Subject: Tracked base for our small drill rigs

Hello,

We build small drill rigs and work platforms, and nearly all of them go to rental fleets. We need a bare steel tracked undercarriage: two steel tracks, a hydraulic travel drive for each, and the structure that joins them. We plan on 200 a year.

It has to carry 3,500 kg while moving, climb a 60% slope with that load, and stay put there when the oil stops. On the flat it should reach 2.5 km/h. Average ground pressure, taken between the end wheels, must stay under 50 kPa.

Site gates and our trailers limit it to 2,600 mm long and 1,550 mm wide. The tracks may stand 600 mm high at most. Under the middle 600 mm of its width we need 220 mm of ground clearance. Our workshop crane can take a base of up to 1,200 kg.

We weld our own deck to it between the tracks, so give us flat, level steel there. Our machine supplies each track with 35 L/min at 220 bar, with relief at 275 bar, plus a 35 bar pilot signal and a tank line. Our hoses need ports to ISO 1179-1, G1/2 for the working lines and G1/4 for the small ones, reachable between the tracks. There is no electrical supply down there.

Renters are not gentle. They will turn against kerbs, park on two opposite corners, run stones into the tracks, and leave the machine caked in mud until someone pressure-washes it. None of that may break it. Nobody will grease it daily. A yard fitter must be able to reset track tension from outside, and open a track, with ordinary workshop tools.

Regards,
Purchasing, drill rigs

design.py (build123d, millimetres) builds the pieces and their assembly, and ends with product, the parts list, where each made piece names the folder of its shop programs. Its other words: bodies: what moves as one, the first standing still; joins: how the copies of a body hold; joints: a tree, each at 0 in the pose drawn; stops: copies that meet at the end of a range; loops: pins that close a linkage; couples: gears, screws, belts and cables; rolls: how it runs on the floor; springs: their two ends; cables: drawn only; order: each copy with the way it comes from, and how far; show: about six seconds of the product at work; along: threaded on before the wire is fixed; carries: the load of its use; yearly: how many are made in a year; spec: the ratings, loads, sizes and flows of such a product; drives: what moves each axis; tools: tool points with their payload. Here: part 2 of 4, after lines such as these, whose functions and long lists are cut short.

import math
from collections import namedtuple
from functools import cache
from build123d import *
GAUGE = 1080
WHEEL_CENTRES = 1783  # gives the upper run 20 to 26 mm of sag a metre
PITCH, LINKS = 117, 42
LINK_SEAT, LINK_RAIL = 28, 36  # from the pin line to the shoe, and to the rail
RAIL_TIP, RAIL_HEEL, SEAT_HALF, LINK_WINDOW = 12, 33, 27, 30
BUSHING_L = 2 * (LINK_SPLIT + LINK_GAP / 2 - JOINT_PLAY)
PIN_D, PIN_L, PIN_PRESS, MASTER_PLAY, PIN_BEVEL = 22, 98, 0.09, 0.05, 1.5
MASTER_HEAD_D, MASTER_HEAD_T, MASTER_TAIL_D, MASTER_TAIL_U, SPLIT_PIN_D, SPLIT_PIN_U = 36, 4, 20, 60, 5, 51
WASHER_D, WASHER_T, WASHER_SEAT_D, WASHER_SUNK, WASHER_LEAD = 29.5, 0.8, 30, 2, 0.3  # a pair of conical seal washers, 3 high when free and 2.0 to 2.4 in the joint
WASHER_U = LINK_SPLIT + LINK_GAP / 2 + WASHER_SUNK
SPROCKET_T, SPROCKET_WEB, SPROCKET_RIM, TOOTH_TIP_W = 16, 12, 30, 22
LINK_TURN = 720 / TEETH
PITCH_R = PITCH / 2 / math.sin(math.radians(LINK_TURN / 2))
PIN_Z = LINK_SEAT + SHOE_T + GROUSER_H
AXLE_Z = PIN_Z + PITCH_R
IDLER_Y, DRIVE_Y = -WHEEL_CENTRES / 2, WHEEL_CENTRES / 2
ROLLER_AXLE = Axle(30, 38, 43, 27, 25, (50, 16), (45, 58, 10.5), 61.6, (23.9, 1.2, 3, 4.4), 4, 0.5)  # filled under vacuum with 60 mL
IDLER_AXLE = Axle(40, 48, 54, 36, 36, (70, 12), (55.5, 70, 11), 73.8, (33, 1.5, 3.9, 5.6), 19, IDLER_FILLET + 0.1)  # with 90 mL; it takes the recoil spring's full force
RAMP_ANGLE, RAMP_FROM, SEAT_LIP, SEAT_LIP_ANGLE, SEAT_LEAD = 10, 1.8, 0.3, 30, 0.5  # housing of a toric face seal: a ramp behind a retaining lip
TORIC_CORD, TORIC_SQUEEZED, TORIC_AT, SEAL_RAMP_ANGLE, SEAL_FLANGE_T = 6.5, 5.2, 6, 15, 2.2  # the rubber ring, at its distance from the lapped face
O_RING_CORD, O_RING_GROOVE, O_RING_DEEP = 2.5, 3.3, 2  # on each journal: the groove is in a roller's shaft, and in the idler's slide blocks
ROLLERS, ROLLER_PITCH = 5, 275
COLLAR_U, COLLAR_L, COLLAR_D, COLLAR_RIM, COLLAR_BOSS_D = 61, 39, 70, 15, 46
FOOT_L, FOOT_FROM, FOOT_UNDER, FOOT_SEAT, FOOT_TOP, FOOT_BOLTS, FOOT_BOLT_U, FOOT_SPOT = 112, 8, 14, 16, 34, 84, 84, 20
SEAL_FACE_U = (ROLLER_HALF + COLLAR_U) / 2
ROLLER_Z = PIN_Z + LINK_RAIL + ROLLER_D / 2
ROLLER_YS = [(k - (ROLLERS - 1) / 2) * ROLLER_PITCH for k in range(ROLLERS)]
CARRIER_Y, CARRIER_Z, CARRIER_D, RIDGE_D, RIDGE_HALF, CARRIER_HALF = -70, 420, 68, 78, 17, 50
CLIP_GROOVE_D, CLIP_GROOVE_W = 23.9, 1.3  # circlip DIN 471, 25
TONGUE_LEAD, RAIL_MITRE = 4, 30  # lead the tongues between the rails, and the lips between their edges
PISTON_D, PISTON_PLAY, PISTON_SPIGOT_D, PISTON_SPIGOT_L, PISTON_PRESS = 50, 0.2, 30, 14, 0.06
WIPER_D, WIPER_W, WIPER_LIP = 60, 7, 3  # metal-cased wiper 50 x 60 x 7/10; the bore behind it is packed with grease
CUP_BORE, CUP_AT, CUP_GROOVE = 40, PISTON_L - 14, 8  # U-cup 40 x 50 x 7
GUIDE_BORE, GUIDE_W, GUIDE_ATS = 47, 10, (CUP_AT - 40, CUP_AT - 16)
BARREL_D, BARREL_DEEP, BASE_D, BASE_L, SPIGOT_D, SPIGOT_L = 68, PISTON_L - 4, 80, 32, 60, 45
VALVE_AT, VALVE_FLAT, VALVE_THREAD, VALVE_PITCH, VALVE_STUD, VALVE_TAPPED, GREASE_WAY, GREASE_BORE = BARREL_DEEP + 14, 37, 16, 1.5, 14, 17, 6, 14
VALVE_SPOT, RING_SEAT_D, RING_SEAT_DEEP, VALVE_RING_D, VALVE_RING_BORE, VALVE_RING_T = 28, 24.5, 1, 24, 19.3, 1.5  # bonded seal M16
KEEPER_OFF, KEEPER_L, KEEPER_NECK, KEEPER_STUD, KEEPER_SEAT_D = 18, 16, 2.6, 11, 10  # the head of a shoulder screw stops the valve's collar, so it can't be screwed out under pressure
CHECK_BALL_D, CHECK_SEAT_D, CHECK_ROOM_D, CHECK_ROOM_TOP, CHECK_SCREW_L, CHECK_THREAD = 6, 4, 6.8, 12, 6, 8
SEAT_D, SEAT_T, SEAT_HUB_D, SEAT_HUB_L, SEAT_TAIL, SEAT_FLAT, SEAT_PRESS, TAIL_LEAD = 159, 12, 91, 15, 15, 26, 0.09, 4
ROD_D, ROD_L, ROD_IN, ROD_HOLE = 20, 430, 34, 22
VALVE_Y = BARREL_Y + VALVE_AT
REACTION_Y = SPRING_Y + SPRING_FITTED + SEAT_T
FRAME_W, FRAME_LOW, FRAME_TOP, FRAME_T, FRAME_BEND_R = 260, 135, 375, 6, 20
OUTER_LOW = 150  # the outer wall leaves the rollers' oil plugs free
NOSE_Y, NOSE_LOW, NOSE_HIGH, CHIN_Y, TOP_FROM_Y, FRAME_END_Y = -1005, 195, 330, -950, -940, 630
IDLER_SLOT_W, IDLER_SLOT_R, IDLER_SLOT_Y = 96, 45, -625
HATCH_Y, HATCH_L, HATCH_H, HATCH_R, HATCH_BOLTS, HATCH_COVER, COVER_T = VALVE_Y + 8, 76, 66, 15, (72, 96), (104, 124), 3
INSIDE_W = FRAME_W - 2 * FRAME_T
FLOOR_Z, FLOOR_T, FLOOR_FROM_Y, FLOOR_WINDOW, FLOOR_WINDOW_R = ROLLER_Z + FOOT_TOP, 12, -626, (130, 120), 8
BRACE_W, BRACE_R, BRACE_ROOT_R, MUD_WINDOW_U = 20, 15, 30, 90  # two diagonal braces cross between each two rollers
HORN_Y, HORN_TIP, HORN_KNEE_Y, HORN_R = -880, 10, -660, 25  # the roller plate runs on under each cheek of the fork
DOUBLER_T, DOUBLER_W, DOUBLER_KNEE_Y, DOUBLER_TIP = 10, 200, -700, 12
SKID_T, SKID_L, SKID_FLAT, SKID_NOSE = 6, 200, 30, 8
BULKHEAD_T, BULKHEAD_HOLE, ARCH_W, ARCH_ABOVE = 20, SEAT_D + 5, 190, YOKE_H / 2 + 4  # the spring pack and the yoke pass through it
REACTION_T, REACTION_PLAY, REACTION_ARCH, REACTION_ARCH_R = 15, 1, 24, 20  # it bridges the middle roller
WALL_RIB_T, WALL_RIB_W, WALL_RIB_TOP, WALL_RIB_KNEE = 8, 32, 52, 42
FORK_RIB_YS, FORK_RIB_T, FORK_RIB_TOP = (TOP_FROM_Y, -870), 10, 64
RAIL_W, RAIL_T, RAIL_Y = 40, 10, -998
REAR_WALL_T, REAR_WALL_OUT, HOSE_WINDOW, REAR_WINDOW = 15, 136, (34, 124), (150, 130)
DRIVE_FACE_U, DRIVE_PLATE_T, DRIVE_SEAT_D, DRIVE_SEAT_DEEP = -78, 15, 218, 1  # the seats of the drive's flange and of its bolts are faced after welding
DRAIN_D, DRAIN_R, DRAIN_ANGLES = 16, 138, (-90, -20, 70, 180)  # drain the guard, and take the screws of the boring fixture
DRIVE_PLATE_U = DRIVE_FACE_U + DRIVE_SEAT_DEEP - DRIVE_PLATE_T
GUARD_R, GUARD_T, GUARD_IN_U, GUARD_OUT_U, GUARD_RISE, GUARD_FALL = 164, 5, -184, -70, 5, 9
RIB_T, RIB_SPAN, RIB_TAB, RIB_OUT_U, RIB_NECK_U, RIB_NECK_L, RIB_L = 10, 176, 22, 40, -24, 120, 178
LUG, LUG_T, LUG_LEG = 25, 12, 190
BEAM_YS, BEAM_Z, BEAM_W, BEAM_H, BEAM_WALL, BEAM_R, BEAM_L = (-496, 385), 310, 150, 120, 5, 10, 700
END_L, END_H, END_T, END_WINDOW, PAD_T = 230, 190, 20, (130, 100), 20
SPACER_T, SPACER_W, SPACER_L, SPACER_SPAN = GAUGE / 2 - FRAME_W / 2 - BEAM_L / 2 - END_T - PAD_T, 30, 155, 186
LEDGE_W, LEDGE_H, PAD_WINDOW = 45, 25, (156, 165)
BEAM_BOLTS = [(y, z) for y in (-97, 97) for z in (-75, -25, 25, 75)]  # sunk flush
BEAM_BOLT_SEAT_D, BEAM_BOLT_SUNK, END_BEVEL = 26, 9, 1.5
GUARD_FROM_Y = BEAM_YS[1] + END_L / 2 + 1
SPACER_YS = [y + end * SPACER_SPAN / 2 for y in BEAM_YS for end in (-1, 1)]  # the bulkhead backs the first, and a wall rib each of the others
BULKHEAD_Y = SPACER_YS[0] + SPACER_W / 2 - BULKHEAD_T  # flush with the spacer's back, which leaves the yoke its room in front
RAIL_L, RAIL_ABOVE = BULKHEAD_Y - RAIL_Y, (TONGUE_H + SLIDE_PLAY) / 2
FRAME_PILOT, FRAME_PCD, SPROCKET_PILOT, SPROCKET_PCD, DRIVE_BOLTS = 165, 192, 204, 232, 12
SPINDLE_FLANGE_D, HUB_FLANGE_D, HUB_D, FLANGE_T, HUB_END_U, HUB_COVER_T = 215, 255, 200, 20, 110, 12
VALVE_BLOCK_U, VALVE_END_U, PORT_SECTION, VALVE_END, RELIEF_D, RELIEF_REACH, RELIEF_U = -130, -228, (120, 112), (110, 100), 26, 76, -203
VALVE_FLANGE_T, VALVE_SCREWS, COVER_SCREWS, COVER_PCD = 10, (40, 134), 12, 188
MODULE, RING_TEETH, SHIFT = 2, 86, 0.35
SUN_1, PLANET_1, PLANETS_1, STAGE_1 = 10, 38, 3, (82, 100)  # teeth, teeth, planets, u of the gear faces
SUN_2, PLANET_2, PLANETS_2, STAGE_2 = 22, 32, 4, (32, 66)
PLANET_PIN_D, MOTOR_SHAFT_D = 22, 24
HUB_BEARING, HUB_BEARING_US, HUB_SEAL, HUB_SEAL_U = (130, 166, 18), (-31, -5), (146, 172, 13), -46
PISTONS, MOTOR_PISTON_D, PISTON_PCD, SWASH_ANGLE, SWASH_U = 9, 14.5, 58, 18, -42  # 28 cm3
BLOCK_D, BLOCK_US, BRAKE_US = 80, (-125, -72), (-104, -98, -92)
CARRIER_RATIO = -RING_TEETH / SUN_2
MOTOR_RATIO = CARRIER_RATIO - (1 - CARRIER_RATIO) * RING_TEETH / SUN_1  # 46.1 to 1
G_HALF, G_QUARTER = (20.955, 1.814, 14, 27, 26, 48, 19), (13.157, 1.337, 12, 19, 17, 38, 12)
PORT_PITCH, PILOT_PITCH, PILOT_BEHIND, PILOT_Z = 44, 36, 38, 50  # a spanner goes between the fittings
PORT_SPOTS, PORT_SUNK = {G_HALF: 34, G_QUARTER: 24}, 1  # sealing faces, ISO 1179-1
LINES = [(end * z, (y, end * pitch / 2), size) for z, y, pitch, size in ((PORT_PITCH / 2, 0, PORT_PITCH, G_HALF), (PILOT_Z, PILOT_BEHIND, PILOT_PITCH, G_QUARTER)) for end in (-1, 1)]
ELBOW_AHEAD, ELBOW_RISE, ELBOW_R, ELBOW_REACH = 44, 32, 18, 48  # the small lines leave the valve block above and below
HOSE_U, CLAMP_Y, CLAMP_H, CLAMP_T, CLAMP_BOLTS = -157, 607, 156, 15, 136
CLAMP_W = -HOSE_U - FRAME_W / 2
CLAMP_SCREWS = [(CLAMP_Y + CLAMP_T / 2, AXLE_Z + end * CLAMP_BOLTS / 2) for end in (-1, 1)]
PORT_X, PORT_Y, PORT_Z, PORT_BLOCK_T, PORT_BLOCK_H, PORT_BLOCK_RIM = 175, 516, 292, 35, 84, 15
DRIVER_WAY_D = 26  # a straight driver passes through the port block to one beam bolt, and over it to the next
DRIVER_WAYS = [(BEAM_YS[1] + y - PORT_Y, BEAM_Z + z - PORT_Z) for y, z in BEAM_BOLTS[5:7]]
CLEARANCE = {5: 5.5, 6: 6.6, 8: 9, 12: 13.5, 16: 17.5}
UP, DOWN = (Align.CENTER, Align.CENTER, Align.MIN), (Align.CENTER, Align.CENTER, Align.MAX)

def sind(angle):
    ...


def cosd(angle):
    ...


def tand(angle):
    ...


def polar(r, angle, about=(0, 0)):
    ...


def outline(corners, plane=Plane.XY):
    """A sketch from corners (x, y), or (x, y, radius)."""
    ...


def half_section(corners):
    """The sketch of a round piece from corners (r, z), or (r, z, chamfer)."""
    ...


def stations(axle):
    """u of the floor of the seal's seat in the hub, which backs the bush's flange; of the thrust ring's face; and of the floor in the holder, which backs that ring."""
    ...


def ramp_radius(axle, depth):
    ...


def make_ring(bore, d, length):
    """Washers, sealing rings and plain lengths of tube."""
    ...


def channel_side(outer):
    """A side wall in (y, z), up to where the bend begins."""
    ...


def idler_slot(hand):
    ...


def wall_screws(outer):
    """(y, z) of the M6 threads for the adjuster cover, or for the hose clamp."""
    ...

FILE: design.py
def frame_half(hand, hatch):
    """Half of an upturned U whose nose is the idler's fork, with its wall toward hand * X. Too deep for the brake, the U is welded along its top"""
    r, outer, inner = FRAME_BEND_R, hand * FRAME_W / 2, hand * (FRAME_W / 2 - FRAME_T)
    under, bend = FRAME_TOP - FRAME_T, FRAME_TOP - FRAME_T - r - 1
    with BuildPart() as half:
        extrude(outline([(0, FRAME_TOP), (outer, FRAME_TOP, r + FRAME_T), (outer, bend), (inner, bend), (inner, under, r), (0, under)], Plane.XZ.offset(-FRAME_END_Y)), FRAME_END_Y - TOP_FROM_Y, dir=(0, -1, 0))
        extrude(outline(channel_side(hatch), Plane.YZ.offset(inner)), FRAME_T, dir=(hand, 0, 0))
        extrude(outline(idler_slot(hand), Plane.XY.offset(FRAME_TOP)), FRAME_T, dir=(0, 0, -1), mode=Mode.SUBTRACT)
        with BuildSketch(Plane.YZ):
            if hatch:
                with Locations((HATCH_Y, AXLE_Z)):
                    RectangleRounded(HATCH_L, HATCH_H, HATCH_R)
            with Locations(wall_screws(hatch)):
                Circle(6 / 2)
        extrude(amount=outer, mode=Mode.SUBTRACT)
    return half.part


def make_left_outer_wall():
    return frame_half(-1, hatch=True)


def make_left_inner_wall():
    return frame_half(1, hatch=False)


def make_right_inner_wall():
    return frame_half(-1, hatch=False)


def make_right_outer_wall():
    return frame_half(1, hatch=True)


ROLLER_BOLTS = [(u, y + along) for y in ROLLER_YS for u in (-FOOT_BOLT_U, FOOT_BOLT_U) for along in (-FOOT_BOLTS / 2, FOOT_BOLTS / 2)]


def make_roller_plate():
    """Closes the channel to a box: its braces carry the twist, and its horns stiffen the fork. The rollers stand up through its windows."""
    half, slot = INSIDE_W / 2, IDLER_SLOT_W / 2
    side = [(half, FRAME_END_Y), (half, HORN_Y), (half - HORN_TIP, HORN_Y), (slot, HORN_KNEE_Y), (slot, FLOOR_FROM_Y, HORN_R)]
    plan = outline(side[::-1] + [(-u, y, *more) for u, y, *more in side])
    edge, crotch = FLOOR_WINDOW[0] / 2, BRACE_W / math.sqrt(2)
    point, flare = ROLLER_PITCH / 2 - crotch, MUD_WINDOW_U - crotch
    square = [(u, FLOOR_WINDOW[1] / 2, FLOOR_WINDOW_R) for u in (edge, -edge)]
    pointed = [(edge, point - edge, BRACE_ROOT_R), (0, point, BRACE_R), (-edge, point - edge, BRACE_ROOT_R)]
    ends = [square, *[pointed] * (len(ROLLER_YS) - 1), square]
    windows = [Pos(0, at) * outline(rear + [(-u, -y, r) for u, y, r in front]) for at, front, rear in zip(ROLLER_YS, ends, ends[1:])]
    mud_window = outline([(crotch, 0, BRACE_R), (MUD_WINDOW_U, -flare, BRACE_R), (MUD_WINDOW_U, flare, BRACE_R)])
    with BuildPart() as plate:
        with BuildSketch():
            add(plan)
            add(windows, mode=Mode.SUBTRACT)
            with Locations([(0, y + ROLLER_PITCH / 2) for y in ROLLER_YS[:-1]]), PolarLocations(0, 2):  # mud falls out here
                add(mud_window, mode=Mode.SUBTRACT)
            with Locations(ROLLER_BOLTS):
                Circle(12 / 2, mode=Mode.SUBTRACT)
        extrude(amount=FLOOR_T)
    return plate.part


ROOM_LOW, ROOM_HIGH = FLOOR_Z + FLOOR_T - AXLE_Z, FRAME_TOP - FRAME_T - AXLE_Z  # inside the box, from the tensioner's axis, which is the origin of what stands in it


def cross_plate(thickness):
    """Fills the channel above the roller plate."""
    half = INSIDE_W / 2
    with BuildPart(mode=Mode.PRIVATE) as wall:
        extrude(outline([(-half, ROOM_LOW), (half, ROOM_LOW), (half, ROOM_HIGH, FRAME_BEND_R), (-half, ROOM_HIGH, FRAME_BEND_R)]), thickness, dir=(0, 0, 1))
    return wall.part


def make_bulkhead():
    """An arch at the root of the idler's fork. The slide rails end on its legs."""
    plate = cross_plate(BULKHEAD_T)
    with BuildPart() as wall:
        add(plate)
        with BuildSketch():
            with Locations((0, ARCH_ABOVE)):
                RectangleRounded(ARCH_W, FRAME_W, 12, align=(Align.CENTER, Align.MAX))
            Circle(BULKHEAD_HOLE / 2)
        extrude(amount=BULKHEAD_T, mode=Mode.SUBTRACT)
    return wall.part


def make_reaction_plate():
    plate = cross_plate(REACTION_T)
    with BuildPart() as wall:
        add(plate)
        with BuildSketch():
            Circle((SPIGOT_D + REACTION_PLAY) / 2)
            with Locations((SEAT_FLAT + REACTION_PLAY / 2, 0)):
                Rectangle(SPIGOT_D, SPIGOT_D, align=(Align.MIN, Align.CENTER), mode=Mode.SUBTRACT)
            with Locations((0, ROOM_LOW)):
                RectangleRounded(FLOOR_WINDOW[0], 2 * REACTION_ARCH, REACTION_ARCH_R)
        extrude(amount=REACTION_T, mode=Mode.SUBTRACT)
    return wall.part


def make_seat_skid():
    """Two of them cradle the rear seat on the tensioner's axis. X runs back to the reaction plate."""
    top = -math.sqrt((SEAT_D + REACTION_PLAY) ** 2 - FLOOR_WINDOW[0] ** 2) / 2
    with BuildPart() as skid:
        extrude(outline([(-SKID_L, ROOM_LOW), (0, ROOM_LOW), (0, top), (-SKID_FLAT, top), (-SKID_L, ROOM_LOW + SKID_NOSE)]), SKID_T, dir=(0, 0, 1))
    return skid.part


def make_fork_doubler():
    """Lies under the top round the root of the idler's slot, from the bulkhead to the fork ribs."""
    half, slot, tip = DOUBLER_W / 2, IDLER_SLOT_W / 2, FORK_RIB_YS[1] + FORK_RIB_T
    side = [(half, BULKHEAD_Y), (half, DOUBLER_KNEE_Y), (slot + DOUBLER_TIP, tip), (slot, tip), (slot, IDLER_SLOT_Y, IDLER_SLOT_R)]
    with BuildPart() as doubler:
        extrude(outline(side[::-1] + [(-u, y, *more) for u, y, *more in side]), DOUBLER_T, dir=(0, 0, 1))
    return doubler.part


def make_wall_rib():
    """Leads a crossbeam's push and pull from the inner wall into the top and the roller plate."""
    wall = -INSIDE_W / 2
    with BuildPart() as rib:
        extrude(outline([(wall, ROOM_LOW), (wall + WALL_RIB_W, ROOM_LOW), (wall + WALL_RIB_W, ROOM_HIGH - WALL_RIB_KNEE, 30), (wall + WALL_RIB_TOP, ROOM_HIGH), (wall, ROOM_HIGH, FRAME_BEND_R)]), WALL_RIB_T, dir=(0, 0, 1))
    return rib.part


def make_fork_rib():
    """Props an upper slide rail against the top of the fork."""
    wall, rail = INSIDE_W / 2, RAIL_ABOVE + RAIL_T
    with BuildPart() as rib:
        extrude(outline([(wall - RAIL_W + 2, rail), (wall, rail), (wall, ROOM_HIGH, FRAME_BEND_R), (wall - FORK_RIB_TOP, ROOM_HIGH)]), FORK_RIB_T, dir=(0, 0, 1))
    return rib.part


def guard_line(r, top_y, low_y):
    """The drive guard at radius r about the drive's axis: upper end, start, middle and end of the bow, lower end."""
    start, end = polar(r, 90 + GUARD_RISE), polar(r, -90 - GUARD_FALL)
    top, low = top_y - DRIVE_Y, low_y - DRIVE_Y
    return (top, start[1] + (top - start[0]) * tand(GUARD_RISE)), start, (r, 0), end, (low, end[1] - (low - end[0]) * tand(GUARD_FALL))


GUARD_LOW_Y = FRAME_END_Y + REAR_WALL_T


def make_rear_bulkhead():
    """X is u. Its wing closes the front of the drive guard and passes the hoses."""
    low, step, top, plate = FRAME_LOW - 6 - AXLE_Z, OUTER_LOW - 6 - AXLE_Z, FRAME_TOP - AXLE_Z, DRIVE_PLATE_U
    wing = guard_line(GUARD_R, FRAME_END_Y, GUARD_LOW_Y)[0][1]
    with BuildPart() as wall:
        extrude(outline([(GUARD_IN_U, low), (GUARD_OUT_U + 8, low), (RIB_NECK_U - 12, step), (REAR_WALL_OUT, step, 8), (REAR_WALL_OUT, top, 25), (plate, top), (plate, wing), (GUARD_IN_U, wing)]), REAR_WALL_T, dir=(0, 0, 1))
        with BuildSketch():
            RectangleRounded(*REAR_WINDOW, 30)
            with Locations((HOSE_U, 0)):
                RectangleRounded(*HOSE_WINDOW, 12)
        extrude(amount=REAR_WALL_T, mode=Mode.SUBTRACT)
    return wall.part


def make_drive_plate():
    """The ring that carries the travel drive; its nose lies on top of the channel."""
    top, start, middle, end, low = guard_line(GUARD_R, GUARD_FROM_Y, GUARD_LOW_Y)
    deck = FRAME_TOP - AXLE_Z
    with BuildPart() as plate:
        with BuildSketch():
            with BuildLine():
                Polyline(end, low, (low[0], deck), (top[0], deck), top, start)
                ThreePointArc(start, middle, end)
            make_face()
            Circle(FRAME_PILOT / 2, mode=Mode.SUBTRACT)
            with PolarLocations(FRAME_PCD / 2, DRIVE_BOLTS, 180 / DRIVE_BOLTS):
                Circle(CLEARANCE[12] / 2, mode=Mode.SUBTRACT)
            with Locations([polar(DRAIN_R, angle) for angle in DRAIN_ANGLES]):
                Circle(DRAIN_D / 2, mode=Mode.SUBTRACT)
        extrude(amount=DRIVE_PLATE_T)
        with Locations((0, 0, 0), (0, 0, DRIVE_PLATE_T)):
            Cylinder(DRIVE_SEAT_D / 2, 2 * DRIVE_SEAT_DEEP, mode=Mode.SUBTRACT)
    return plate.part


def make_drive_guard():
    """A rolled band round the motor; its upper leg runs on to the rear crossbeam."""
    top, start, middle, end, low = guard_line(GUARD_R, GUARD_FROM_Y + 1, GUARD_LOW_Y + 1)
    up, down = 90 + GUARD_RISE, -90 - GUARD_FALL
    with BuildPart() as guard:
        with BuildSketch():
            with BuildLine():
                Polyline(start, top, polar(GUARD_T, up, top), polar(GUARD_T, up, start))
                ThreePointArc(polar(GUARD_T, up, start), (GUARD_R + GUARD_T, 0), polar(GUARD_T, down, end))
                Polyline(polar(GUARD_T, down, end), polar(GUARD_T, down, low), low, end)
                ThreePointArc(end, middle, start)
            make_face()
        extrude(amount=GUARD_OUT_U - GUARD_IN_U)
    return guard.part


LUG_R = math.sqrt(GUARD_R**2 - (LUG / 2) ** 2) - LUG / 2
LUGS = [(polar(LUG_R, a), a) for a in (-60, 0, 60)] + [(polar(LUG_LEG, a + 90 * way, polar(GUARD_R - LUG / 2, a)), a) for a, way in ((90 + GUARD_RISE, 1), (-90 - GUARD_FALL, -1))]


def make_cover_lug():
    with BuildPart() as lug:
        Box(LUG, LUG, LUG_T, align=UP)
        Hole(8 / 2)
    return lug.part


def make_drive_cover():
    top, start, middle, end, low = guard_line(GUARD_R + GUARD_T, FRAME_END_Y, FRAME_END_Y)
    with BuildPart() as cover:
        with BuildSketch() as flat:
            with BuildLine():
                Polyline(end, low, top, start)
                ThreePointArc(start, middle, end)
            make_face()
            fillet(flat.vertices().group_by(Axis.X)[0], 10)
            RectangleRounded(VALVE_END[0] + 6, VALVE_END[1] + 6, 8, mode=Mode.SUBTRACT)
            RectangleRounded(RELIEF_D + 10, 2 * RELIEF_REACH + 6, 5, mode=Mode.SUBTRACT)
            with Locations([at for at, _ in LUGS]):
                Circle(CLEARANCE[8] / 2, mode=Mode.SUBTRACT)
        extrude(amount=COVER_T)
    return cover.part


def make_drive_rib():
    """X is u; Y runs back from the rear bulkhead."""
    foot = DRIVE_PLATE_U + DRIVE_PLATE_T
    with BuildPart() as rib:
        extrude(outline([(foot, 0, 1), (RIB_OUT_U, 0), (RIB_OUT_U, RIB_TAB, 8), (RIB_NECK_U, RIB_TAB, 20), (RIB_NECK_U, RIB_NECK_L, 30), (foot + 12, RIB_L, 5), (foot, RIB_L)]), RIB_T, dir=(0, 0, 1))
    return rib.part


def make_slide_rail():
    """Its edge at +X lies on the wall."""
    half, end, lean = RAIL_W / 2, RAIL_L / 2, RAIL_W * tand(RAIL_MITRE)
    with BuildPart() as rail:
        extrude(outline([(half, -end), (half, end), (-half, end), (-half, lean - end)]), RAIL_T / 2, both=True)
    return rail.part


def make_adjuster_cover():
    with BuildPart() as cover:
        with BuildSketch():
            RectangleRounded(*HATCH_COVER, 14)
            with GridLocations(*HATCH_BOLTS, 2, 2):
                Circle(CLEARANCE[6] / 2, mode=Mode.SUBTRACT)
        extrude(amount=COVER_T)
    return cover.part


def make_hose_clamp():
    """One of two halves that meet on x = 0. Two bolts draw them together and against the frame's wall."""
    with BuildPart() as clamp:
        with BuildSketch() as flat:
            Rectangle(CLAMP_W, CLAMP_H, align=(Align.MIN, Align.CENTER))
            fillet(flat.vertices().group_by(Axis.X)[-1], 3)
            for z, _, size in LINES:
                with Locations((0, z)):
                    Circle(size[-1] / 2, mode=Mode.SUBTRACT)
        extrude(amount=CLAMP_T)
        with Locations(Plane.YZ * Pos(0, CLAMP_T / 2)):
            with GridLocations(CLAMP_BOLTS, 0, 2, 1):
                Hole(CLEARANCE[6] / 2)
    return clamp.part


# ---------------------------------------------------------------- Crossbeams


def make_beam_pad():
    """Its origin lies on the crossbeam's axis, on the face that the end plate is bolted to."""
    with BuildPart() as pad:
        with BuildSketch():
            with Locations((0, -LEDGE_H / 2)):
                Rectangle(END_L, END_H + LEDGE_H)
                RectangleRounded(*PAD_WINDOW, 25, mode=Mode.SUBTRACT)
            with Locations(BEAM_BOLTS):
                Circle(16 / 2, mode=Mode.SUBTRACT)
        extrude(amount=PAD_T)
    return pad.part


def make_pad_spacer():
    with BuildPart() as spacer:
        Box(SPACER_T, SPACER_W, SPACER_L, align=UP)
    return spacer.part


def make_seat_bar():
    """The end plate stands on it, so the bolts carry no shear."""
    with BuildPart() as bar:
        Box(LEDGE_W, END_L, LEDGE_H)
    return bar.part


def make_end_plate():
    with BuildPart() as plate:
        Box(END_L, END_H, END_T, align=UP)
        chamfer(plate.edges().filter_by(Plane.XY), END_BEVEL)
        with BuildSketch():
            RectangleRounded(*END_WINDOW, 20)
        extrude(amount=END_T, mode=Mode.SUBTRACT)
        with Locations((0, 0, END_T)):
            with Locations(BEAM_BOLTS):
                CounterBoreHole(CLEARANCE[16] / 2, BEAM_BOLT_SEAT_D / 2, BEAM_BOLT_SUNK)
    return plate.part


def make_crossbeam():
    with BuildPart() as beam:
        with BuildSketch(Plane.YZ):
            RectangleRounded(BEAM_W, BEAM_H, BEAM_R)
            RectangleRounded(BEAM_W - 2 * BEAM_WALL, BEAM_H - 2 * BEAM_WALL, BEAM_R - BEAM_WALL, mode=Mode.SUBTRACT)
        extrude(amount=BEAM_L / 2, both=True)
    return beam.part


def make_port_block():
    """Where the host machine's hoses are connected: ports G1/2 and G1/4 to ISO 1179-1 on both sides."""
    front, back, half = BEAM_YS[1] + BEAM_W / 2 - PORT_Y, PILOT_BEHIND + PORT_BLOCK_RIM, PORT_BLOCK_H / 2
    tail, neck, rim = PILOT_PITCH / 2 + PORT_BLOCK_RIM, DRIVER_WAYS[1][1] - DRIVER_WAY_D / 2, PORT_BLOCK_RIM
    with BuildPart() as block:
        extrude(outline([(front, BEAM_R - half), (front + BEAM_R, -half), (rim, -half), (back, -tail, 10), (back, tail, 10), (rim, half), (-rim, half), (neck - half - rim, neck), (front, neck)]), PORT_BLOCK_T, dir=(0, 0, 1))
        for _, port, size in LINES:
            with Locations(port):
                Hole(size[0] / 2)
            with Locations((*port, 0), (*port, PORT_BLOCK_T)):
                Cylinder(PORT_SPOTS[size] / 2, 2 * PORT_SUNK, mode=Mode.SUBTRACT)
        with Locations(DRIVER_WAYS[0]):
            Hole(DRIVER_WAY_D / 2)
    return block.part


# ---------------------------------------------------------------- Travel drive


def gear(teeth, shift, addendum=1, dedendum=1.25, thinner=0.15):
    """Outline of a spur gear with a tooth on +X."""
    pitch_r = MODULE * teeth / 2
    base, root, tip = pitch_r * cosd(20), pitch_r + MODULE * (shift - dedendum), pitch_r + MODULE * (shift + addendum)

    def flank(r):
        pressure = math.acos(min(base / r, 1))
        half = (MODULE * (math.pi / 2 + 2 * shift * tand(20)) - thinner) / (2 * pitch_r)
        return math.degrees(half + tand(20) - math.radians(20) - math.tan(pressure) + pressure)

    radii, edges = (root, (root + tip) / 2, tip), []
    for k in range(teeth):
        at = 360 * k / teeth
        rise, fall = [polar(r, at - flank(r)) for r in radii], [polar(r, at + flank(r)) for r in radii[::-1]]
        edges += [Edge.make_three_point_arc(*rise), Edge.make_line(rise[-1], fall[0]), Edge.make_three_point_arc(*fall), Edge.make_line(fall[-1], polar(root, at + 360 / teeth - flank(root)))]
    return Face(Wire(edges))


def planet_pin(start, end):
    r = PLANET_PIN_D / 2 - 0.04
    with BuildPart(mode=Mode.PRIVATE) as pin:
        revolve(half_section([(0, start - 2), (r + 4, start - 2), (r + 4, start - 0.2), (r, start - 0.2), (r, end + 0.2), (r + 4, end + 0.2), (r + 4, end + 3), (0, end + 3)]), Axis.Z)
    return pin.part


def make_drive_spindle():
    """The motor's housing, the fixed flange, the bearing seats, and the pins of the second stage."""
    face, bearing, seal = DRIVE_FACE_U, HUB_BEARING[0] / 2, HUB_SEAL[1] / 2
    pin, shaft = planet_pin(*STAGE_2), MOTOR_SHAFT_D / 2
    with BuildPart() as spindle:
        revolve(half_section([
            (58, VALVE_BLOCK_U), (79, VALVE_BLOCK_U, 2), (79, face - DRIVE_PLATE_T - 3), (FRAME_PILOT / 2 - 0.05, face - DRIVE_PLATE_T), (FRAME_PILOT / 2 - 0.05, face),
            (SPINDLE_FLANGE_D / 2, face, 1), (SPINDLE_FLANGE_D / 2, face + FLANGE_T, 1), (seal + 3, face + FLANGE_T), (seal + 3, HUB_SEAL_U - 1), (seal, HUB_SEAL_U - 1), (seal, HUB_SEAL_U - HUB_SEAL[2]),
            (bearing + 6, HUB_SEAL_U - HUB_SEAL[2]), (bearing + 6, HUB_BEARING_US[0]), (bearing, HUB_BEARING_US[0]), (bearing, STAGE_2[0] - 2), (shaft + 0.05, STAGE_2[0] - 2),
            (shaft + 0.05, 4), (20, 4), (20, -3), (26, -3), (26, -18), (50, -18), (50, BRAKE_US[-1] + 6), (58, BRAKE_US[-1] + 6),
        ]), Axis.Z)
        with PolarLocations(MODULE * (SUN_2 + PLANET_2) / 2, PLANETS_2):
            add(pin)
        with Locations((0, 0, face)):
            with PolarLocations(FRAME_PCD / 2, DRIVE_BOLTS, 180 / DRIVE_BOLTS):
                Cylinder(12 / 2, FLANGE_T, align=UP, mode=Mode.SUBTRACT)
        with Locations((0, 0, VALVE_BLOCK_U)):
            with GridLocations(*VALVE_SCREWS, 2, 2):
                Cylinder(10 / 2, 20, align=UP, mode=Mode.SUBTRACT)
    return spindle.part


# The four ports, each with Z pointing out of it and X forward or up
MOTOR_PORTS = [(Location(Plane((-PORT_SECTION[0] / 2, end * PORT_PITCH / 2, HOSE_U), x_dir=(0, 1, 0), z_dir=(-1, 0, 0))), G_HALF) for end in (-1, 1)]
MOTOR_PORTS += [(Location(Plane((-ELBOW_AHEAD, end * PORT_SECTION[1] / 2, HOSE_U), x_dir=(-1, 0, 0), z_dir=(0, end, 0))), G_QUARTER) for end in (-1, 1)]


def make_drive_valve_block():
    """Ports, counterbalance spool, two relief valves and the second-speed spool."""
    with BuildPart() as block:
        for size, start, end in ((PORT_SECTION, VALVE_BLOCK_U, GUARD_IN_U + 2), (VALVE_END, GUARD_IN_U + 2, VALVE_END_U)):
            with BuildSketch(Plane.XY.offset(start)):
                RectangleRounded(*size, 5)
            extrude(amount=end - start)
        fillet(block.edges().group_by(Axis.Z)[0], 4)
        with BuildSketch(Plane.XY.offset(VALVE_BLOCK_U)):
            Circle(79)
            with GridLocations(*VALVE_SCREWS, 2, 2):
                Circle(11 / 2, mode=Mode.SUBTRACT)
        extrude(amount=-VALVE_FLANGE_T)
        with BuildSketch(Plane.XZ):
            with Locations((0, RELIEF_U)):
                RegularPolygon(RELIEF_D / 2, 6, major_radius=False)
        extrude(amount=RELIEF_REACH - 12, both=True)
        with Locations(Plane.XZ * Pos(0, RELIEF_U)):
            Cylinder(RELIEF_D / 3, 2 * RELIEF_REACH)
        with Locations((0, 0, VALVE_END_U)):  # plugs over the spools
            with GridLocations(VALVE_END[0] - 30, VALVE_END[1] - 30, 2, 2):
                Cylinder(9, 10, align=UP, mode=Mode.SUBTRACT)
                Cylinder(8, 10, align=UP)
        with BuildSketch(Plane.XY.offset(VALVE_END_U)):
            with GridLocations(VALVE_END[0] - 30, VALVE_END[1] - 30, 2, 2):
                RegularPolygon(4, 6, major_radius=False)
        extrude(amount=6, mode=Mode.SUBTRACT)
        for port, (thread, _, deep, *_) in MOTOR_PORTS:
            with Locations(port):
                Cylinder(thread / 2, deep + 3, align=DOWN, mode=Mode.SUBTRACT)
        for z, start, (thread, *_) in ((PORT_PITCH / 2, PORT_SECTION[0] / 2, G_HALF), (46, ELBOW_AHEAD, G_QUARTER)):
            with Locations(Plane.YZ * Pos(-z, HOSE_U), Plane.YZ * Pos(z, HOSE_U)):
                Cylinder(thread / 4, start, align=DOWN, mode=Mode.SUBTRACT)
        with Locations([(-4, z, VALVE_BLOCK_U) for z in (-21, 21, -46, 46)]):  # ways to the valve plate, the case and the brake
            Cylinder(4, VALVE_BLOCK_U - HOSE_U, align=DOWN, mode=Mode.SUBTRACT)
        with Locations((0, 0, VALVE_BLOCK_U)):
            Cylinder(MOTOR_SHAFT_D / 2 + 0.05, 14, align=DOWN, mode=Mode.SUBTRACT)
            Cylinder(BLOCK_D / 2 - 2, 3, align=DOWN, mode=Mode.SUBTRACT)
    return block.part

def make_drive_valve_plate():
    with BuildPart() as plate:
        with BuildSketch(Plane.XY.offset(VALVE_BLOCK_U - 3)):
            Circle(BLOCK_D / 2 - 2)
            Circle(MOTOR_SHAFT_D / 2 + 2, mode=Mode.SUBTRACT)
            for start in (25, 205):  # the two kidney ports
                SlotArc(Edge.make_three_point_arc(*[polar(PISTON_PCD / 2 - 4, start + a) for a in (0, 65, 130)]), 12, mode=Mode.SUBTRACT)
        extrude(amount=BLOCK_US[0] - VALVE_BLOCK_U + 2.95)
    return plate.part


def make_drive_swash_plate():
    with BuildPart() as plate:
        with Locations((0, 0, -18)):
            Cylinder(50, 60, align=DOWN)
        Hole(MOTOR_SHAFT_D / 2 + 6)
        split(bisect_by=Plane((0, 0, SWASH_U), z_dir=(sind(SWASH_ANGLE), 0, cosd(SWASH_ANGLE))))
    return plate.part


def make_drive_brake():
    """The spring-loaded piston and the steel plates that grip the rotor's discs until working pressure lifts them."""
    fingers = [corner for u in BRAKE_US for corner in ((BLOCK_D / 2 + 2, u - 0.1), (55, u - 0.1), (55, u + 3.1), (BLOCK_D / 2 + 2, u + 3.1))]
    with BuildPart() as brake:
        revolve(half_section([(58, VALVE_BLOCK_U), (51, VALVE_BLOCK_U), (51, VALVE_BLOCK_U + 10), (BLOCK_D / 2 + 2, VALVE_BLOCK_U + 10), *fingers, (BLOCK_D / 2 + 2, BRAKE_US[-1] + 6), (58, BRAKE_US[-1] + 6)]), Axis.Z)
    return brake.part


def motor_piston():
    r = MOTOR_PISTON_D / 2
    with BuildPart(mode=Mode.PRIVATE) as piston:
        revolve(half_section([(0, -40), (r, -40), (r, 4), (3.5, 7), (3.5, 10), (r - 1, 12), (r - 1, 18, 3), (0, 18)]), Axis.Z)
    return piston.part


def make_drive_rotor():
    """Shaft, cylinder block, nine pistons with their slippers, brake discs and the first sun."""
    shaft, sun, piston = MOTOR_SHAFT_D / 2, gear(SUN_1, SHIFT, 0.85), motor_piston()
    discs = [corner for u in BRAKE_US for corner in ((BLOCK_D / 2, u), (54, u), (54, u + 3), (BLOCK_D / 2, u + 3))]
    with BuildPart() as rotor:
        revolve(half_section([(0, VALVE_BLOCK_U - 13), (shaft, VALVE_BLOCK_U - 13, 1), (shaft, BLOCK_US[0]), (BLOCK_D / 2, BLOCK_US[0]), *discs, (BLOCK_D / 2, BLOCK_US[1]), (shaft, BLOCK_US[1]),
                              (shaft, STAGE_1[0] - 1), (6, STAGE_1[0] - 1), (6, HUB_END_U - 5.5), (0, HUB_END_U - 5.5)]), Axis.Z)
        extrude(Pos(0, 0, STAGE_1[0] - 1) * sun, STAGE_1[1] - STAGE_1[0] + 2)
        with Locations((0, 0, BLOCK_US[1])):
            with PolarLocations(PISTON_PCD / 2, PISTONS):
                Cylinder(MOTOR_PISTON_D / 2, 46, align=DOWN, mode=Mode.SUBTRACT)
                Cylinder(3.5, BLOCK_US[1] - BLOCK_US[0], align=DOWN, mode=Mode.SUBTRACT)
                add(piston)
    return rotor.part


def make_drive_carrier():
    """Carries the first planets and turns the second sun."""
    pin, sun = planet_pin(*STAGE_1), gear(SUN_2, SHIFT)
    with BuildPart() as carrier:
        with Locations((0, 0, STAGE_1[0] - 2)):
            Cylinder(82, 9, align=DOWN)
        extrude(Pos(0, 0, STAGE_2[0] - 1.8) * sun, STAGE_1[0] - STAGE_2[0] - 2)
        Hole(MOTOR_SHAFT_D / 2 + 0.05)
        with PolarLocations(MODULE * (SUN_1 + PLANET_1) / 2, PLANETS_1):
            add(pin)
    return carrier.part


def make_drive_planet(teeth, faces):
    wheel = gear(teeth, -SHIFT)
    with BuildPart() as planet:
        extrude(Pos(0, 0, faces[0]) * wheel, faces[1] - faces[0])
        Hole(PLANET_PIN_D / 2)
    return planet.part


def make_drive_hub():
    """The rotating flange, with the ring gear cut in its bore."""
    face, r, seal, bearing = -SPROCKET_T / 2, HUB_D / 2, HUB_SEAL[1] / 2, HUB_BEARING[1] / 2
    rib, ring = (HUB_BEARING_US[0] + HUB_BEARING[2], HUB_BEARING_US[1]), gear(RING_TEETH, -SHIFT, 1.25, 0.75, -0.2)
    with BuildPart() as hub:
        revolve(half_section([
            (seal, HUB_SEAL_U), (r, HUB_SEAL_U, 2), (r, face - FLANGE_T), (HUB_FLANGE_D / 2, face - FLANGE_T, 2), (HUB_FLANGE_D / 2, face, 1), (SPROCKET_PILOT / 2 - 0.05, face), (SPROCKET_PILOT / 2 - 0.05, -face),
            (r, 4 - face), (r, HUB_END_U), (89, HUB_END_U), (89, STAGE_1[1] + 3), (bearing, STAGE_1[1] + 3), (bearing, rib[1]), (bearing - 4, rib[1]), (bearing - 4, rib[0]), (bearing, rib[0]),
            (bearing, HUB_SEAL_U + HUB_SEAL[2]), (seal, HUB_SEAL_U + HUB_SEAL[2]),
        ]), Axis.Z)
        extrude(Pos(0, 0, STAGE_2[0] - 3) * Rot(0, 0, 180 / RING_TEETH) * ring, HUB_END_U - STAGE_2[0], mode=Mode.SUBTRACT)
        with Locations((0, 0, face)):
            with PolarLocations(SPROCKET_PCD / 2, DRIVE_BOLTS):
                Cylinder(12 / 2, FLANGE_T, align=DOWN, mode=Mode.SUBTRACT)
        with Locations((0, 0, HUB_END_U)):
            with PolarLocations(COVER_PCD / 2, COVER_SCREWS):
                Cylinder(6 / 2, 13, align=DOWN, mode=Mode.SUBTRACT)
    return hub.part


def make_drive_end_cover():
    """With its O-ring spigot, thrust button, and the fill and drain plugs."""
    end = HUB_END_U + HUB_COVER_T
    with BuildPart() as cover:
        revolve(half_section([(0, HUB_END_U - 5), (10, HUB_END_U - 5), (12, HUB_END_U + 2), (80, HUB_END_U + 2), (82, HUB_END_U - 6), (89, HUB_END_U - 6), (89, HUB_END_U), (HUB_D / 2, HUB_END_U), (HUB_D / 2, end, 0.4), (0, end)]), Axis.Z)
        with Locations((0, 0, end)):
            with PolarLocations(COVER_PCD / 2, COVER_SCREWS):
                CounterBoreHole(CLEARANCE[6] / 2, 10.5 / 2, 6, HUB_COVER_T)
        with BuildSketch(Plane.XY.offset(end)):
            with PolarLocations(62, 2, 90):
                Circle(11.5)
                Circle(11, mode=Mode.SUBTRACT)
                RegularPolygon(4, 6, major_radius=False)
        extrude(amount=-5, mode=Mode.SUBTRACT)
    return cover.part


def make_drive_ring_nut():
    with BuildPart() as nut:
        Cylinder(HUB_BEARING[0] / 2 + 9, 12, align=UP)
        Hole(HUB_BEARING[0] / 2)
        with PolarLocations(HUB_BEARING[0] / 2 + 9, 6):
            Box(7, 12, 24, mode=Mode.SUBTRACT)
    return nut.part


def make_hub_bearing_ring(outer):
    bore, d, width = HUB_BEARING
    row = (bore + d) / 4
    with BuildPart() as ring:
        with BuildSketch(Plane.XZ):
            with Locations((row + 6 if outer else row - 6, width / 2)):
                Rectangle(6, width)
            with Locations((row, width / 2)):
                Circle(5.5 if outer else 5.55, mode=Mode.ADD if outer else Mode.SUBTRACT)
        revolve(axis=Axis.Z)
    return ring.part


# ---------------------------------------------------------------- Standard parts


def make_face_seal_half(bore, d, width):
    """A lapped iron ring on its squeezed rubber ring; it seats on z = 0 and its face lies at z = width."""
    r, seat = bore / 2, d / 2
    cord = 0.52 * (seat - r)
    with BuildPart() as seal:
        with BuildSketch(Plane.XZ):
            Polygon((r, 1), (r + cord, 1), (r + cord + 0.5, 0.75 * width), (seat - 1, 0.8 * width), (seat - 1, width), (r + cord, width), (r, 0.9 * width), align=None)
            with Locations((seat - 0.8 * cord, 0.8 * cord)):
                Circle(0.96 * cord)
            Polygon((r, 0), (seat, 0), (seat, width), (r, width), align=None, mode=Mode.INTERSECT)
        revolve(axis=Axis.Z)
    return seal.part


def toric_radius(axle):
    """Of the middle of a face seal's rubber ring, as it lies on the housing's ramp."""
    return ramp_radius(axle, TORIC_AT - (COLLAR_U - SEAL_FACE_U)) - TORIC_SQUEEZED / 2 / cosd(RAMP_ANGLE)


def make_seal_ring(axle):
    """The iron ring of a face seal, with its lapped face on z = 0. The rubber ring, wedged between its ramp and the housing's, presses it on its mate."""
    bore, d, width = axle.seal
    under = toric_radius(axle) - TORIC_SQUEEZED / 2 / cosd(SEAL_RAMP_ANGLE)
    ramp = [(under + (TORIC_AT - z) * tand(SEAL_RAMP_ANGLE), z) for z in (SEAL_FLANGE_T, width)]
    with BuildPart() as ring:
        revolve(half_section([(bore / 2, 0.6), (d / 2 - 2.5, 0), (d / 2, 0), (d / 2, SEAL_FLANGE_T), *ramp, (bore / 2, width)]), Axis.Z)
    return ring.part


def make_toric_ring(axle):
    return make_o_ring(2 * toric_radius(axle) - TORIC_CORD, TORIC_CORD)


def make_socket_screw(d, length, head, high, key):
    """Cap screws and screw plugs."""
    with BuildPart() as screw:
        revolve(half_section([(0, -length), (d / 2, -length, 0.6), (d / 2, 0), (head / 2, 0), (head / 2, high, 0.08 * d), (0, high)]), Axis.Z)
        with BuildSketch(Plane.XY.offset(high)):
            RegularPolygon(key / 2, 6, major_radius=False)
        extrude(amount=-0.5 * d, mode=Mode.SUBTRACT)
    return screw.part


def make_keeper_screw():
    head = make_socket_screw(8, KEEPER_L, 13, 5.5, 4)
    with BuildPart() as screw:
        revolve(half_section([(0, -KEEPER_STUD), (3, -KEEPER_STUD, 0.6), (3, -KEEPER_NECK), (2.3, -KEEPER_NECK), (2.3, 0), (4, 0, 0.2), (4, 1), (0, 1)]), Axis.Z)
        with Locations((0, 0, KEEPER_L)):
            add(head)
    return screw.part


def hexagon(flats, high):
    """A hexagon whose corners are turned off."""
    with BuildPart(mode=Mode.PRIVATE) as head:
        with BuildSketch():
            RegularPolygon(flats / 2, 6, major_radius=False)
        extrude(amount=high)
        revolve(half_section([(0, 0), (0.6 * flats, 0), (0.6 * flats, high - 0.07 * flats), (0.48 * flats, high), (0, high)]), Axis.Z, mode=Mode.INTERSECT)
    return head.part


def make_hexagon_bolt(d, length, flats, high):
    head = hexagon(flats, high)
    with BuildPart() as bolt:
        add(head)
        revolve(half_section([(0, -length), (d / 2, -length, 0.6), (d / 2, 0), (0, 0)]), Axis.Z)
    return bolt.part


def make_nut(d, flats, high):
    body = hexagon(flats, high)
    with BuildPart() as nut:
        add(body)
        Hole(d / 2)
    return nut.part


def make_tie_rod():
    with BuildPart() as rod:
        Cylinder(ROD_D / 2, ROD_L, align=DOWN)
        chamfer(rod.edges().group_by(Axis.Z)[0], 0.6)
    return rod.part


def make_circlip(groove=CLIP_GROOVE_D, thickness=1.2, back=3, lug=4.4, wide=4, gap=4.2, hole=2):
    inner, across = groove / 2, (gap + wide) / 2
    down = math.sqrt((inner + lug - hole) ** 2 - across**2)
    with BuildPart() as clip:
        with BuildSketch():
            with Locations((0, 0.2 * back)):
                Circle(inner + 0.8 * back)
            with Locations((-across, -0.6 * inner), (across, -0.6 * inner)):
                Rectangle(wide, inner + lug, align=(Align.CENTER, Align.MAX))
            Circle(inner + lug, mode=Mode.INTERSECT)
            Circle(inner, mode=Mode.SUBTRACT)
            Rectangle(gap, 2 * inner, align=(Align.CENTER, Align.MAX), mode=Mode.SUBTRACT)
            with Locations((-across, -down), (across, -down)):
                Circle(hole / 2, mode=Mode.SUBTRACT)  # for the pliers
        extrude(amount=thickness)
    return clip.part


def make_split_pin(wire=4.5, eye=(9, 10), legs=(36, 32), spread=60):
    """ISO 1234, with its legs bent apart behind the master pin's tail. The foot of its eye lies on z = 0."""
    with BuildPart() as pin:
        Cylinder(wire / 2, MASTER_TAIL_D, align=DOWN)
        Cylinder(wire / 2, eye[1] - eye[0] / 2, align=UP)
        with Locations(Plane.XZ * Pos(0, eye[1] - eye[0] / 2)):
            Cylinder(eye[0] / 2, wire + 0.1)
            Hole((eye[0] - wire) / 2 + 0.1)
        for side, length in zip((1, -1), legs):
            with BuildSketch(Plane.XY.offset(-MASTER_TAIL_D)):
                Circle(wire / 2)
                with Locations((side * (0.05 - wire), 0)):
                    Rectangle(2 * wire, 2 * wire, mode=Mode.SUBTRACT)
            bend = revolve(axis=Axis((side * wire, 0, -MASTER_TAIL_D), (0, -side, 0)), revolution_arc=spread, mode=Mode.PRIVATE)
            add(bend)
            extrude(bend.faces().filter_by(GeomType.PLANE).sort_by(Axis.Z)[0], length - MASTER_TAIL_D - wire * math.radians(spread))
    return pin.part


def make_seal_washer():
    """Two cones, rim to rim, squeezed between the floor of their seat, at z = 0, and the end of the bushing."""
    bore, rim, high = (PIN_D + 0.3) / 2, WASHER_D / 2, WASHER_U - BUSHING_L / 2
    cone = [(bore, WASHER_T), (bore, 0), (bore + 1, 0), (rim, high / 2 - WASHER_T)]
    with BuildPart() as washer:
        revolve(half_section([(rim - 1, high / 2), *cone, *[(r, high - z) for r, z in cone[::-1]]]), Axis.Z)
    return washer.part


def make_wiper():
    """Its case seats on z = 0, and its lip scrapes the piston outside the barrel."""
    r, out, tip = (PISTON_D - PISTON_PLAY) / 2, WIPER_D / 2 + 0.05, WIPER_W + WIPER_LIP
    with BuildPart() as wiper:
        revolve(half_section([(r + 1, 0), (out, 0, 0.5), (out, WIPER_W), (r + 2.5, WIPER_W), (r + 0.8, tip), (r - 0.3, tip), (r + 1, WIPER_W - 1)]), Axis.Z)
    return wiper.part


def make_valve_ring_lip(bore=16.7, proud=0.22):
    """The rubber inside the bonded seal's steel ring."""
    r, web, high = bore / 2, VALVE_RING_BORE / 2, VALVE_RING_T
    side = [(r, 0.3 * high), (r + (web - r) / 4, -proud), ((r + web) / 2, -proud), (web, 0)]
    with BuildPart() as lip:
        revolve(half_section(side + [(x, high - z) for x, z in side[::-1]]), Axis.Z)
    return lip.part


def make_check_ball():
    with BuildPart() as ball:
        Sphere(CHECK_BALL_D / 2)
    return ball.part


def make_check_screw():
    """The grease passes through its hexagon socket."""
    with BuildPart() as screw:
        with BuildSketch():
            Circle(8 / 2)
            RegularPolygon(4 / 2, 6, major_radius=False, mode=Mode.SUBTRACT)
        extrude(amount=-CHECK_SCREW_L)
        chamfer(screw.edges().filter_by(GeomType.CIRCLE), 0.6)
    return screw.part


def make_wear_ring():
    with BuildPart() as ring:
        add(make_ring(GUIDE_BORE, PISTON_D - 0.06, GUIDE_W - 0.3))
        Box(2, PISTON_D, 2 * GUIDE_W, align=(Align.CENTER, Align.MIN, Align.CENTER), mode=Mode.SUBTRACT)
    return ring.part


def make_lip_seal(bore, d, width):
    r, out = bore / 2, d / 2
    with BuildPart() as seal:
        revolve(half_section([(r, 0.3), (r + 1.5, 0), (out, 0, 0.6), (out, width, 0.6), (out - 2.2, width), (out - 2.2, 2), (r + 2.2, 2), (r + 2.5, width - 1), (r + 1.6, width - 0.4), (r, 0.72 * width), (r + 1.4, 2), (r, 0.7)]), Axis.Z)
    return seal.part


def make_u_cup():
    r, out, high = CUP_BORE / 2, PISTON_D / 2, 7
    with BuildPart() as cup:
        revolve(half_section([(r + 0.3, 0), (out - 0.3, 0), (out - 0.2, 0.4 * high), (out, 0.82 * high), (out - 0.6, high), (out - 1.5, high), ((r + out) / 2, 0.55 * high), (r + 1.5, high), (r + 0.6, high), (r, 0.82 * high), (r + 0.2, 0.4 * high)]), Axis.Z)
    return cup.part


def make_o_ring(bore, cord):
    with BuildPart() as ring:
        Torus((bore + cord) / 2, cord / 2)
    return ring.part


def make_grease_nipple():
    with BuildPart() as nipple:
        with BuildSketch():
            RegularPolygon(11 / 2, 6, major_radius=False, rotation=30)
        extrude(amount=3)
        revolve(half_section([(0, -5.5), (5, -5.5, 0.6), (5, 0), (3, 0), (3, 3), (2.45, 4.4), (2.45, 5.8), (3.25, 6.8), (3.25, 7.9), (1.6, 10.5), (0, 10.5)]), Axis.Z)
        with Locations((0, 0, 10.5)):
            Cylinder(1, 1, mode=Mode.SUBTRACT)
            with Locations((0, 0, -0.9)):
                Sphere(0.9)  # the ball that closes it
        with Locations((0, 0, 3)):
            Cylinder(1.25, 8.5, align=DOWN, mode=Mode.SUBTRACT)
    return nipple.part


def make_hose_end(size):
    """A male swivel with its crimped ferrule."""
    thread, _, deep, flats, ferrule, length, hose = size
    nut = hexagon(flats, 10)
    with BuildPart() as end:
        add(nut)
        revolve(half_section([(0, -deep), (thread / 2, -deep, 1), (thread / 2, 10), (hose / 2, 10), (hose / 2, 13), (ferrule / 2, 13, 1.5), (ferrule / 2, length, 1), (0, length)]), Axis.Z)
        Hole(hose / 4)
    return end.part


def make_hose_elbow(size):
    """The same with a bent tube; the hose leaves along X."""
    thread, _, deep, flats, ferrule, _, hose = size
    nut = hexagon(flats, 10)
    with BuildPart() as elbow:
        add(nut)
        revolve(half_section([(0, -deep), (thread / 2, -deep, 1), (thread / 2, 0), (0, 0)]), Axis.Z)
        with Locations(Plane.YZ.offset(ELBOW_REACH) * Pos(0, ELBOW_RISE)):
            Cylinder(ferrule / 2, ELBOW_REACH - ELBOW_R - 4, align=DOWN)
        with BuildLine(Plane.XZ) as way:
            FilletPolyline((0, -deep), (0, ELBOW_RISE), (ELBOW_REACH, ELBOW_RISE), radius=ELBOW_R)
        for r, mode in ((hose / 2 - 1, Mode.ADD), (hose / 4, Mode.SUBTRACT)):
            with BuildSketch(Plane.XY.offset(-deep)):
                Circle(r)
            sweep(path=way.line, mode=mode)
    return elbow.part


# ---------------------------------------------------------------- How the chain lies

PHASES = 12  # the chain's place is counted in twelfths of a pitch
TRACKS = {"left": (-1, 0), "right": (1, 2)}  # side, and how far its chain has run
FIRST_ON_SPROCKET, MASTER = 21, 2  # pins, counted from the top of the idler


def chain_path(t, sag, peak):
    """(y, z) of the pins' path, t mm on from the top of the idler: down the front, along the ground, up the sprocket, over the carrier roller."""
    bow = math.pi * PITCH_R
    if t < bow:
        return polar(PITCH_R, 90 + 180 * t / bow, (IDLER_Y, AXLE_Z))
    if t < bow + WHEEL_CENTRES:
        return IDLER_Y + t - bow, PIN_Z
    if t < 2 * bow + WHEEL_CENTRES:
        return polar(PITCH_R, 180 * (t - bow - WHEEL_CENTRES) / bow - 90, (DRIVE_Y, AXLE_Z))
    y = DRIVE_Y - (t - 2 * bow - WHEEL_CENTRES)
    if y < IDLER_Y:
        return chain_path(IDLER_Y - y, sag, peak)
    wheel = DRIVE_Y if y > CARRIER_Y else IDLER_Y
    part = (y - wheel) / (CARRIER_Y - wheel)
    hanging = PITCH_R + part * peak - 4 * sag * abs(CARRIER_Y - wheel) * part * (1 - part)
    return y, AXLE_Z + max(hanging, math.sqrt(max(PITCH_R**2 - (y - wheel) ** 2, 0)))


@cache
def closed_loop(phase):
    """The pins, one pitch apart, with the sag that closes the loop and the rails lying on the carrier roller."""
    def walk(sag, peak):
        t = start = phase / PHASES * math.radians(LINK_TURN) * PITCH_R
        pins = [chain_path(t, sag, peak)]
        for _ in range(LINKS):
            t += PITCH
            for _ in range(5):
                t += PITCH - math.dist(pins[-1], chain_path(t, sag, peak))
            pins.append(chain_path(t, sag, peak))
        return pins[:-1], t - start - 2 * (math.pi * PITCH_R + WHEEL_CENTRES)

    sag, peak = 0.02, 8
    for _ in range(8):
        pins, over = walk(sag, peak)
        sag -= over * 0.0001 / (walk(sag + 0.0001, peak)[1] - over)
        above = [((CARRIER_Z - a[1]) * (b[0] - a[0]) - (CARRIER_Y - a[0]) * (b[1] - a[1])) / PITCH for a, b in zip(pins, pins[1:]) if b[0] - RAIL_TIP < CARRIER_Y < a[0] + RAIL_TIP]
        peak += LINK_RAIL + CARRIER_D / 2 + 0.2 - min(above)
    return walk(sag, peak)[0]


def chain_pins(phase):
    whole, part = divmod(phase, PHASES)
    return [closed_loop(part)[(k + whole) % LINKS] for k in range(LINKS)]


def heading(a, b):
    return math.degrees(math.atan2(b[1] - a[1], b[0] - a[0]))


def link_headings(phase):
    pins = chain_pins(phase)
    return [heading(a, b) for a, b in zip(pins, pins[1:] + pins[:1])]


def chain_bends(phase):
    ways = link_headings(phase)
    return [(ways[k] - ways[k - 1] + 180) % 360 - 180 for k in range(LINKS)]


def sprocket_angle(phase):
    return heading((DRIVE_Y, AXLE_Z), chain_pins(phase)[FIRST_ON_SPROCKET + 1]) if phase < PHASES else sprocket_angle(phase - PHASES) + LINK_TURN


def link_places(side, phase):
    return [Location(Plane((side * GAUGE / 2, *polar(PITCH / 2, way, pin)), x_dir=(0, cosd(way), sind(way)), z_dir=(-1, 0, 0))) for pin, way in zip(chain_pins(phase), link_headings(phase))]


# ---------------------------------------------------------------- Places

SIDES = ENDS = (-1, 1)


def point(side, u, y, z):
    return [side * (GAUGE / 2 + u), y, z]


def across(side, u, y, z, way=1):
    """Z points outward (way = -1: inward), Y up."""
    return Location(Plane(point(side, u, y, z), x_dir=(0, side * way, 0), z_dir=(side * way, 0, 0)))


def along(side, y, way=1):
    """On the tensioner's axis: Z points back (way = -1: forward), X outward."""
    return Location(Plane(point(side, 0, y, AXLE_Z), x_dir=(side, 0, 0), z_dir=(0, way, 0)))


def lengthwise(side, u, thickness, y=DRIVE_Y, z=AXLE_Z):
    """A plate from u to u + thickness, with X pointing back and Y up."""
    return Pos(min(side * (GAUGE / 2 + u), side * (GAUGE / 2 + u + thickness)), y, z) * Location(Plane.YZ)


def crosswise(side, y, thickness, u=0):
    """A plate from y to y + thickness, with X pointing outward and Y up."""
    return Location(Plane(point(side, u, y + thickness * (side > 0), AXLE_Z), x_dir=(side, 0, 0), z_dir=(0, -side, 0)))


def level(side, y, z, thickness):
    """A plate from z to z + thickness, with X pointing outward and Y back."""
    return Location(Plane(point(side, 0, y, z + thickness * (side < 0)), x_dir=(side, 0, 0), z_dir=(0, 0, side)))


def drive_place(side):
    return Location(Plane(point(side, 0, DRIVE_Y, AXLE_Z), x_dir=(0, 1, 0), z_dir=(side, 0, 0)))


def planet_spots(sun_teeth, teeth, count, sun_angle):
    """(x, y, turn) of the planets in mesh with a sun that stands at sun_angle on their carrier."""
    arms = [360 * k / count for k in range(count)]
    return [(*polar(MODULE * (sun_teeth + teeth) / 2, arm), arm + 180 + 180 / teeth - (sun_angle - arm) * sun_teeth / teeth) for arm in arms]


def on_circle(d, count, z, start=0):
    return [Pos(*polar(d / 2, start + 360 * k / count), z) for k in range(count)]


FLIP = Rot(180, 0, 0)
LINK_PLACES = [place for side, phase in TRACKS.values() for place in link_places(side, phase)]
MASTER_LINKS = [i * LINKS + MASTER - 1 for i in range(2)]
DRIVES = [(drive_place(side), side * sprocket_angle(phase)) for side, phase in TRACKS.values()]
FIXED = [place for place, _ in DRIVES]
HUBS = [place * Rot(0, 0, turn) for place, turn in DRIVES]
ROTORS = [place * Rot(0, 0, turn * MOTOR_RATIO) for place, turn in DRIVES]
CARRIERS = [place * Rot(0, 0, turn * CARRIER_RATIO) for place, turn in DRIVES]
FIRST_PLANETS = [carrier * Pos(x, y) * Rot(0, 0, a) for carrier, (_, turn) in zip(CARRIERS, DRIVES) for x, y, a in planet_spots(SUN_1, PLANET_1, PLANETS_1, turn * (MOTOR_RATIO - CARRIER_RATIO))]
SECOND_PLANETS = [place * Pos(x, y) * Rot(0, 0, a) for place, turn in DRIVES for x, y, a in planet_spots(SUN_2, PLANET_2, PLANETS_2, turn * CARRIER_RATIO)]
ROLLER_ENDS = [across(side, 0, y, ROLLER_Z, end) for side in SIDES for y in ROLLER_YS for end in ENDS]
IDLER_ENDS = [across(side, 0, IDLER_Y, AXLE_Z, end) for side in SIDES for end in ENDS]
OIL_ENDS = ROLLER_ENDS[1::2] + IDLER_ENDS[1::2]
TOPS = [across(side, 0, CARRIER_Y, CARRIER_Z) for side in SIDES]
VALVE_PORTS = [across(side, VALVE_FLAT, VALVE_Y, AXLE_Z) for side in SIDES]
VALVES = [port * Pos(0, 0, VALVE_RING_T) for port in VALVE_PORTS]
BEAM_ENDS = [across(side, -FRAME_W / 2 - SPACER_T - PAD_T, y, BEAM_Z, -1) for side in SIDES for y in BEAM_YS]
MOTOR_PORT_Y, NUT_Y = DRIVE_Y - PORT_SECTION[0] / 2, REACTION_Y + SEAT_TAIL


def motor_ports(size):
    return [place * port for place in FIXED for port, line in MOTOR_PORTS if line == size]


def block_ports(size, way=1):
    """Outward for the hoses; way = -1: inward, for the host."""
    return [across(side, PORT_X + PORT_BLOCK_T * (way > 0) - way * PORT_SUNK - GAUGE / 2, PORT_Y + y, PORT_Z + z, way) for side in SIDES for _, (y, z), line in LINES if line == size]


def on_axle(axle, ends):
    """Places of the turning and the fixed halves of the face seals, of the O-rings and of the circlips."""
    face = Pos(0, 0, SEAL_FACE_U)
    return [[end * spot for end in ends] for spot in (face * FLIP, face, Pos(0, 0, stations(axle)[2] + axle.o_ring_at + O_RING_GROOVE / 2), Pos(0, 0, COLLAR_U + COLLAR_L))]


ROLLER_TURNING, ROLLER_FIXED, ROLLER_O_RINGS, ROLLER_CLIPS = on_axle(ROLLER_AXLE, ROLLER_ENDS)
IDLER_TURNING, IDLER_FIXED, IDLER_O_RINGS, IDLER_CLIPS = on_axle(IDLER_AXLE, IDLER_ENDS)
CLAMP_BOLT_PLACES = [across(side, HOSE_U - CLAMP_W, y, z, -1) for side in SIDES for y, z in CLAMP_SCREWS]
MASTER_PINS = [LINK_PLACES[k] * Pos(PITCH / 2, 0, 0) * turn for k, turn in zip(MASTER_LINKS, (Location(), FLIP))]


def copies(piece, places):
    return [place * piece for place in places]


if __name__ == "__main__":
    assembly = Compound(children=[
        Pos(-GAUGE / 2, 0, 0) * make_left_outer_wall(),  # Left outer wall-1
        Pos(-GAUGE / 2, 0, 0) * make_left_inner_wall(),  # Left inner wall-1
        Pos(GAUGE / 2, 0, 0) * make_right_inner_wall(),  # Right inner wall-1
        Pos(GAUGE / 2, 0, 0) * make_right_outer_wall(),  # Right outer wall-1
        *copies(make_roller_plate(), [Pos(side * GAUGE / 2, 0, FLOOR_Z) for side in SIDES]),  # Roller plate
        *copies(make_bulkhead(), [crosswise(side, BULKHEAD_Y, BULKHEAD_T) for side in SIDES]),  # Bulkhead
        *copies(make_wall_rib(), [crosswise(side, y - WALL_RIB_T / 2, WALL_RIB_T) for side in SIDES for y in SPACER_YS[1:]]),  # Wall rib
        *copies(make_fork_rib(), [crosswise(side, y, FORK_RIB_T) * turn for side in SIDES for turn in (Pos(0, 0, FORK_RIB_T) * Rot(0, 180, 0), Location()) for y in FORK_RIB_YS]),  # Fork rib
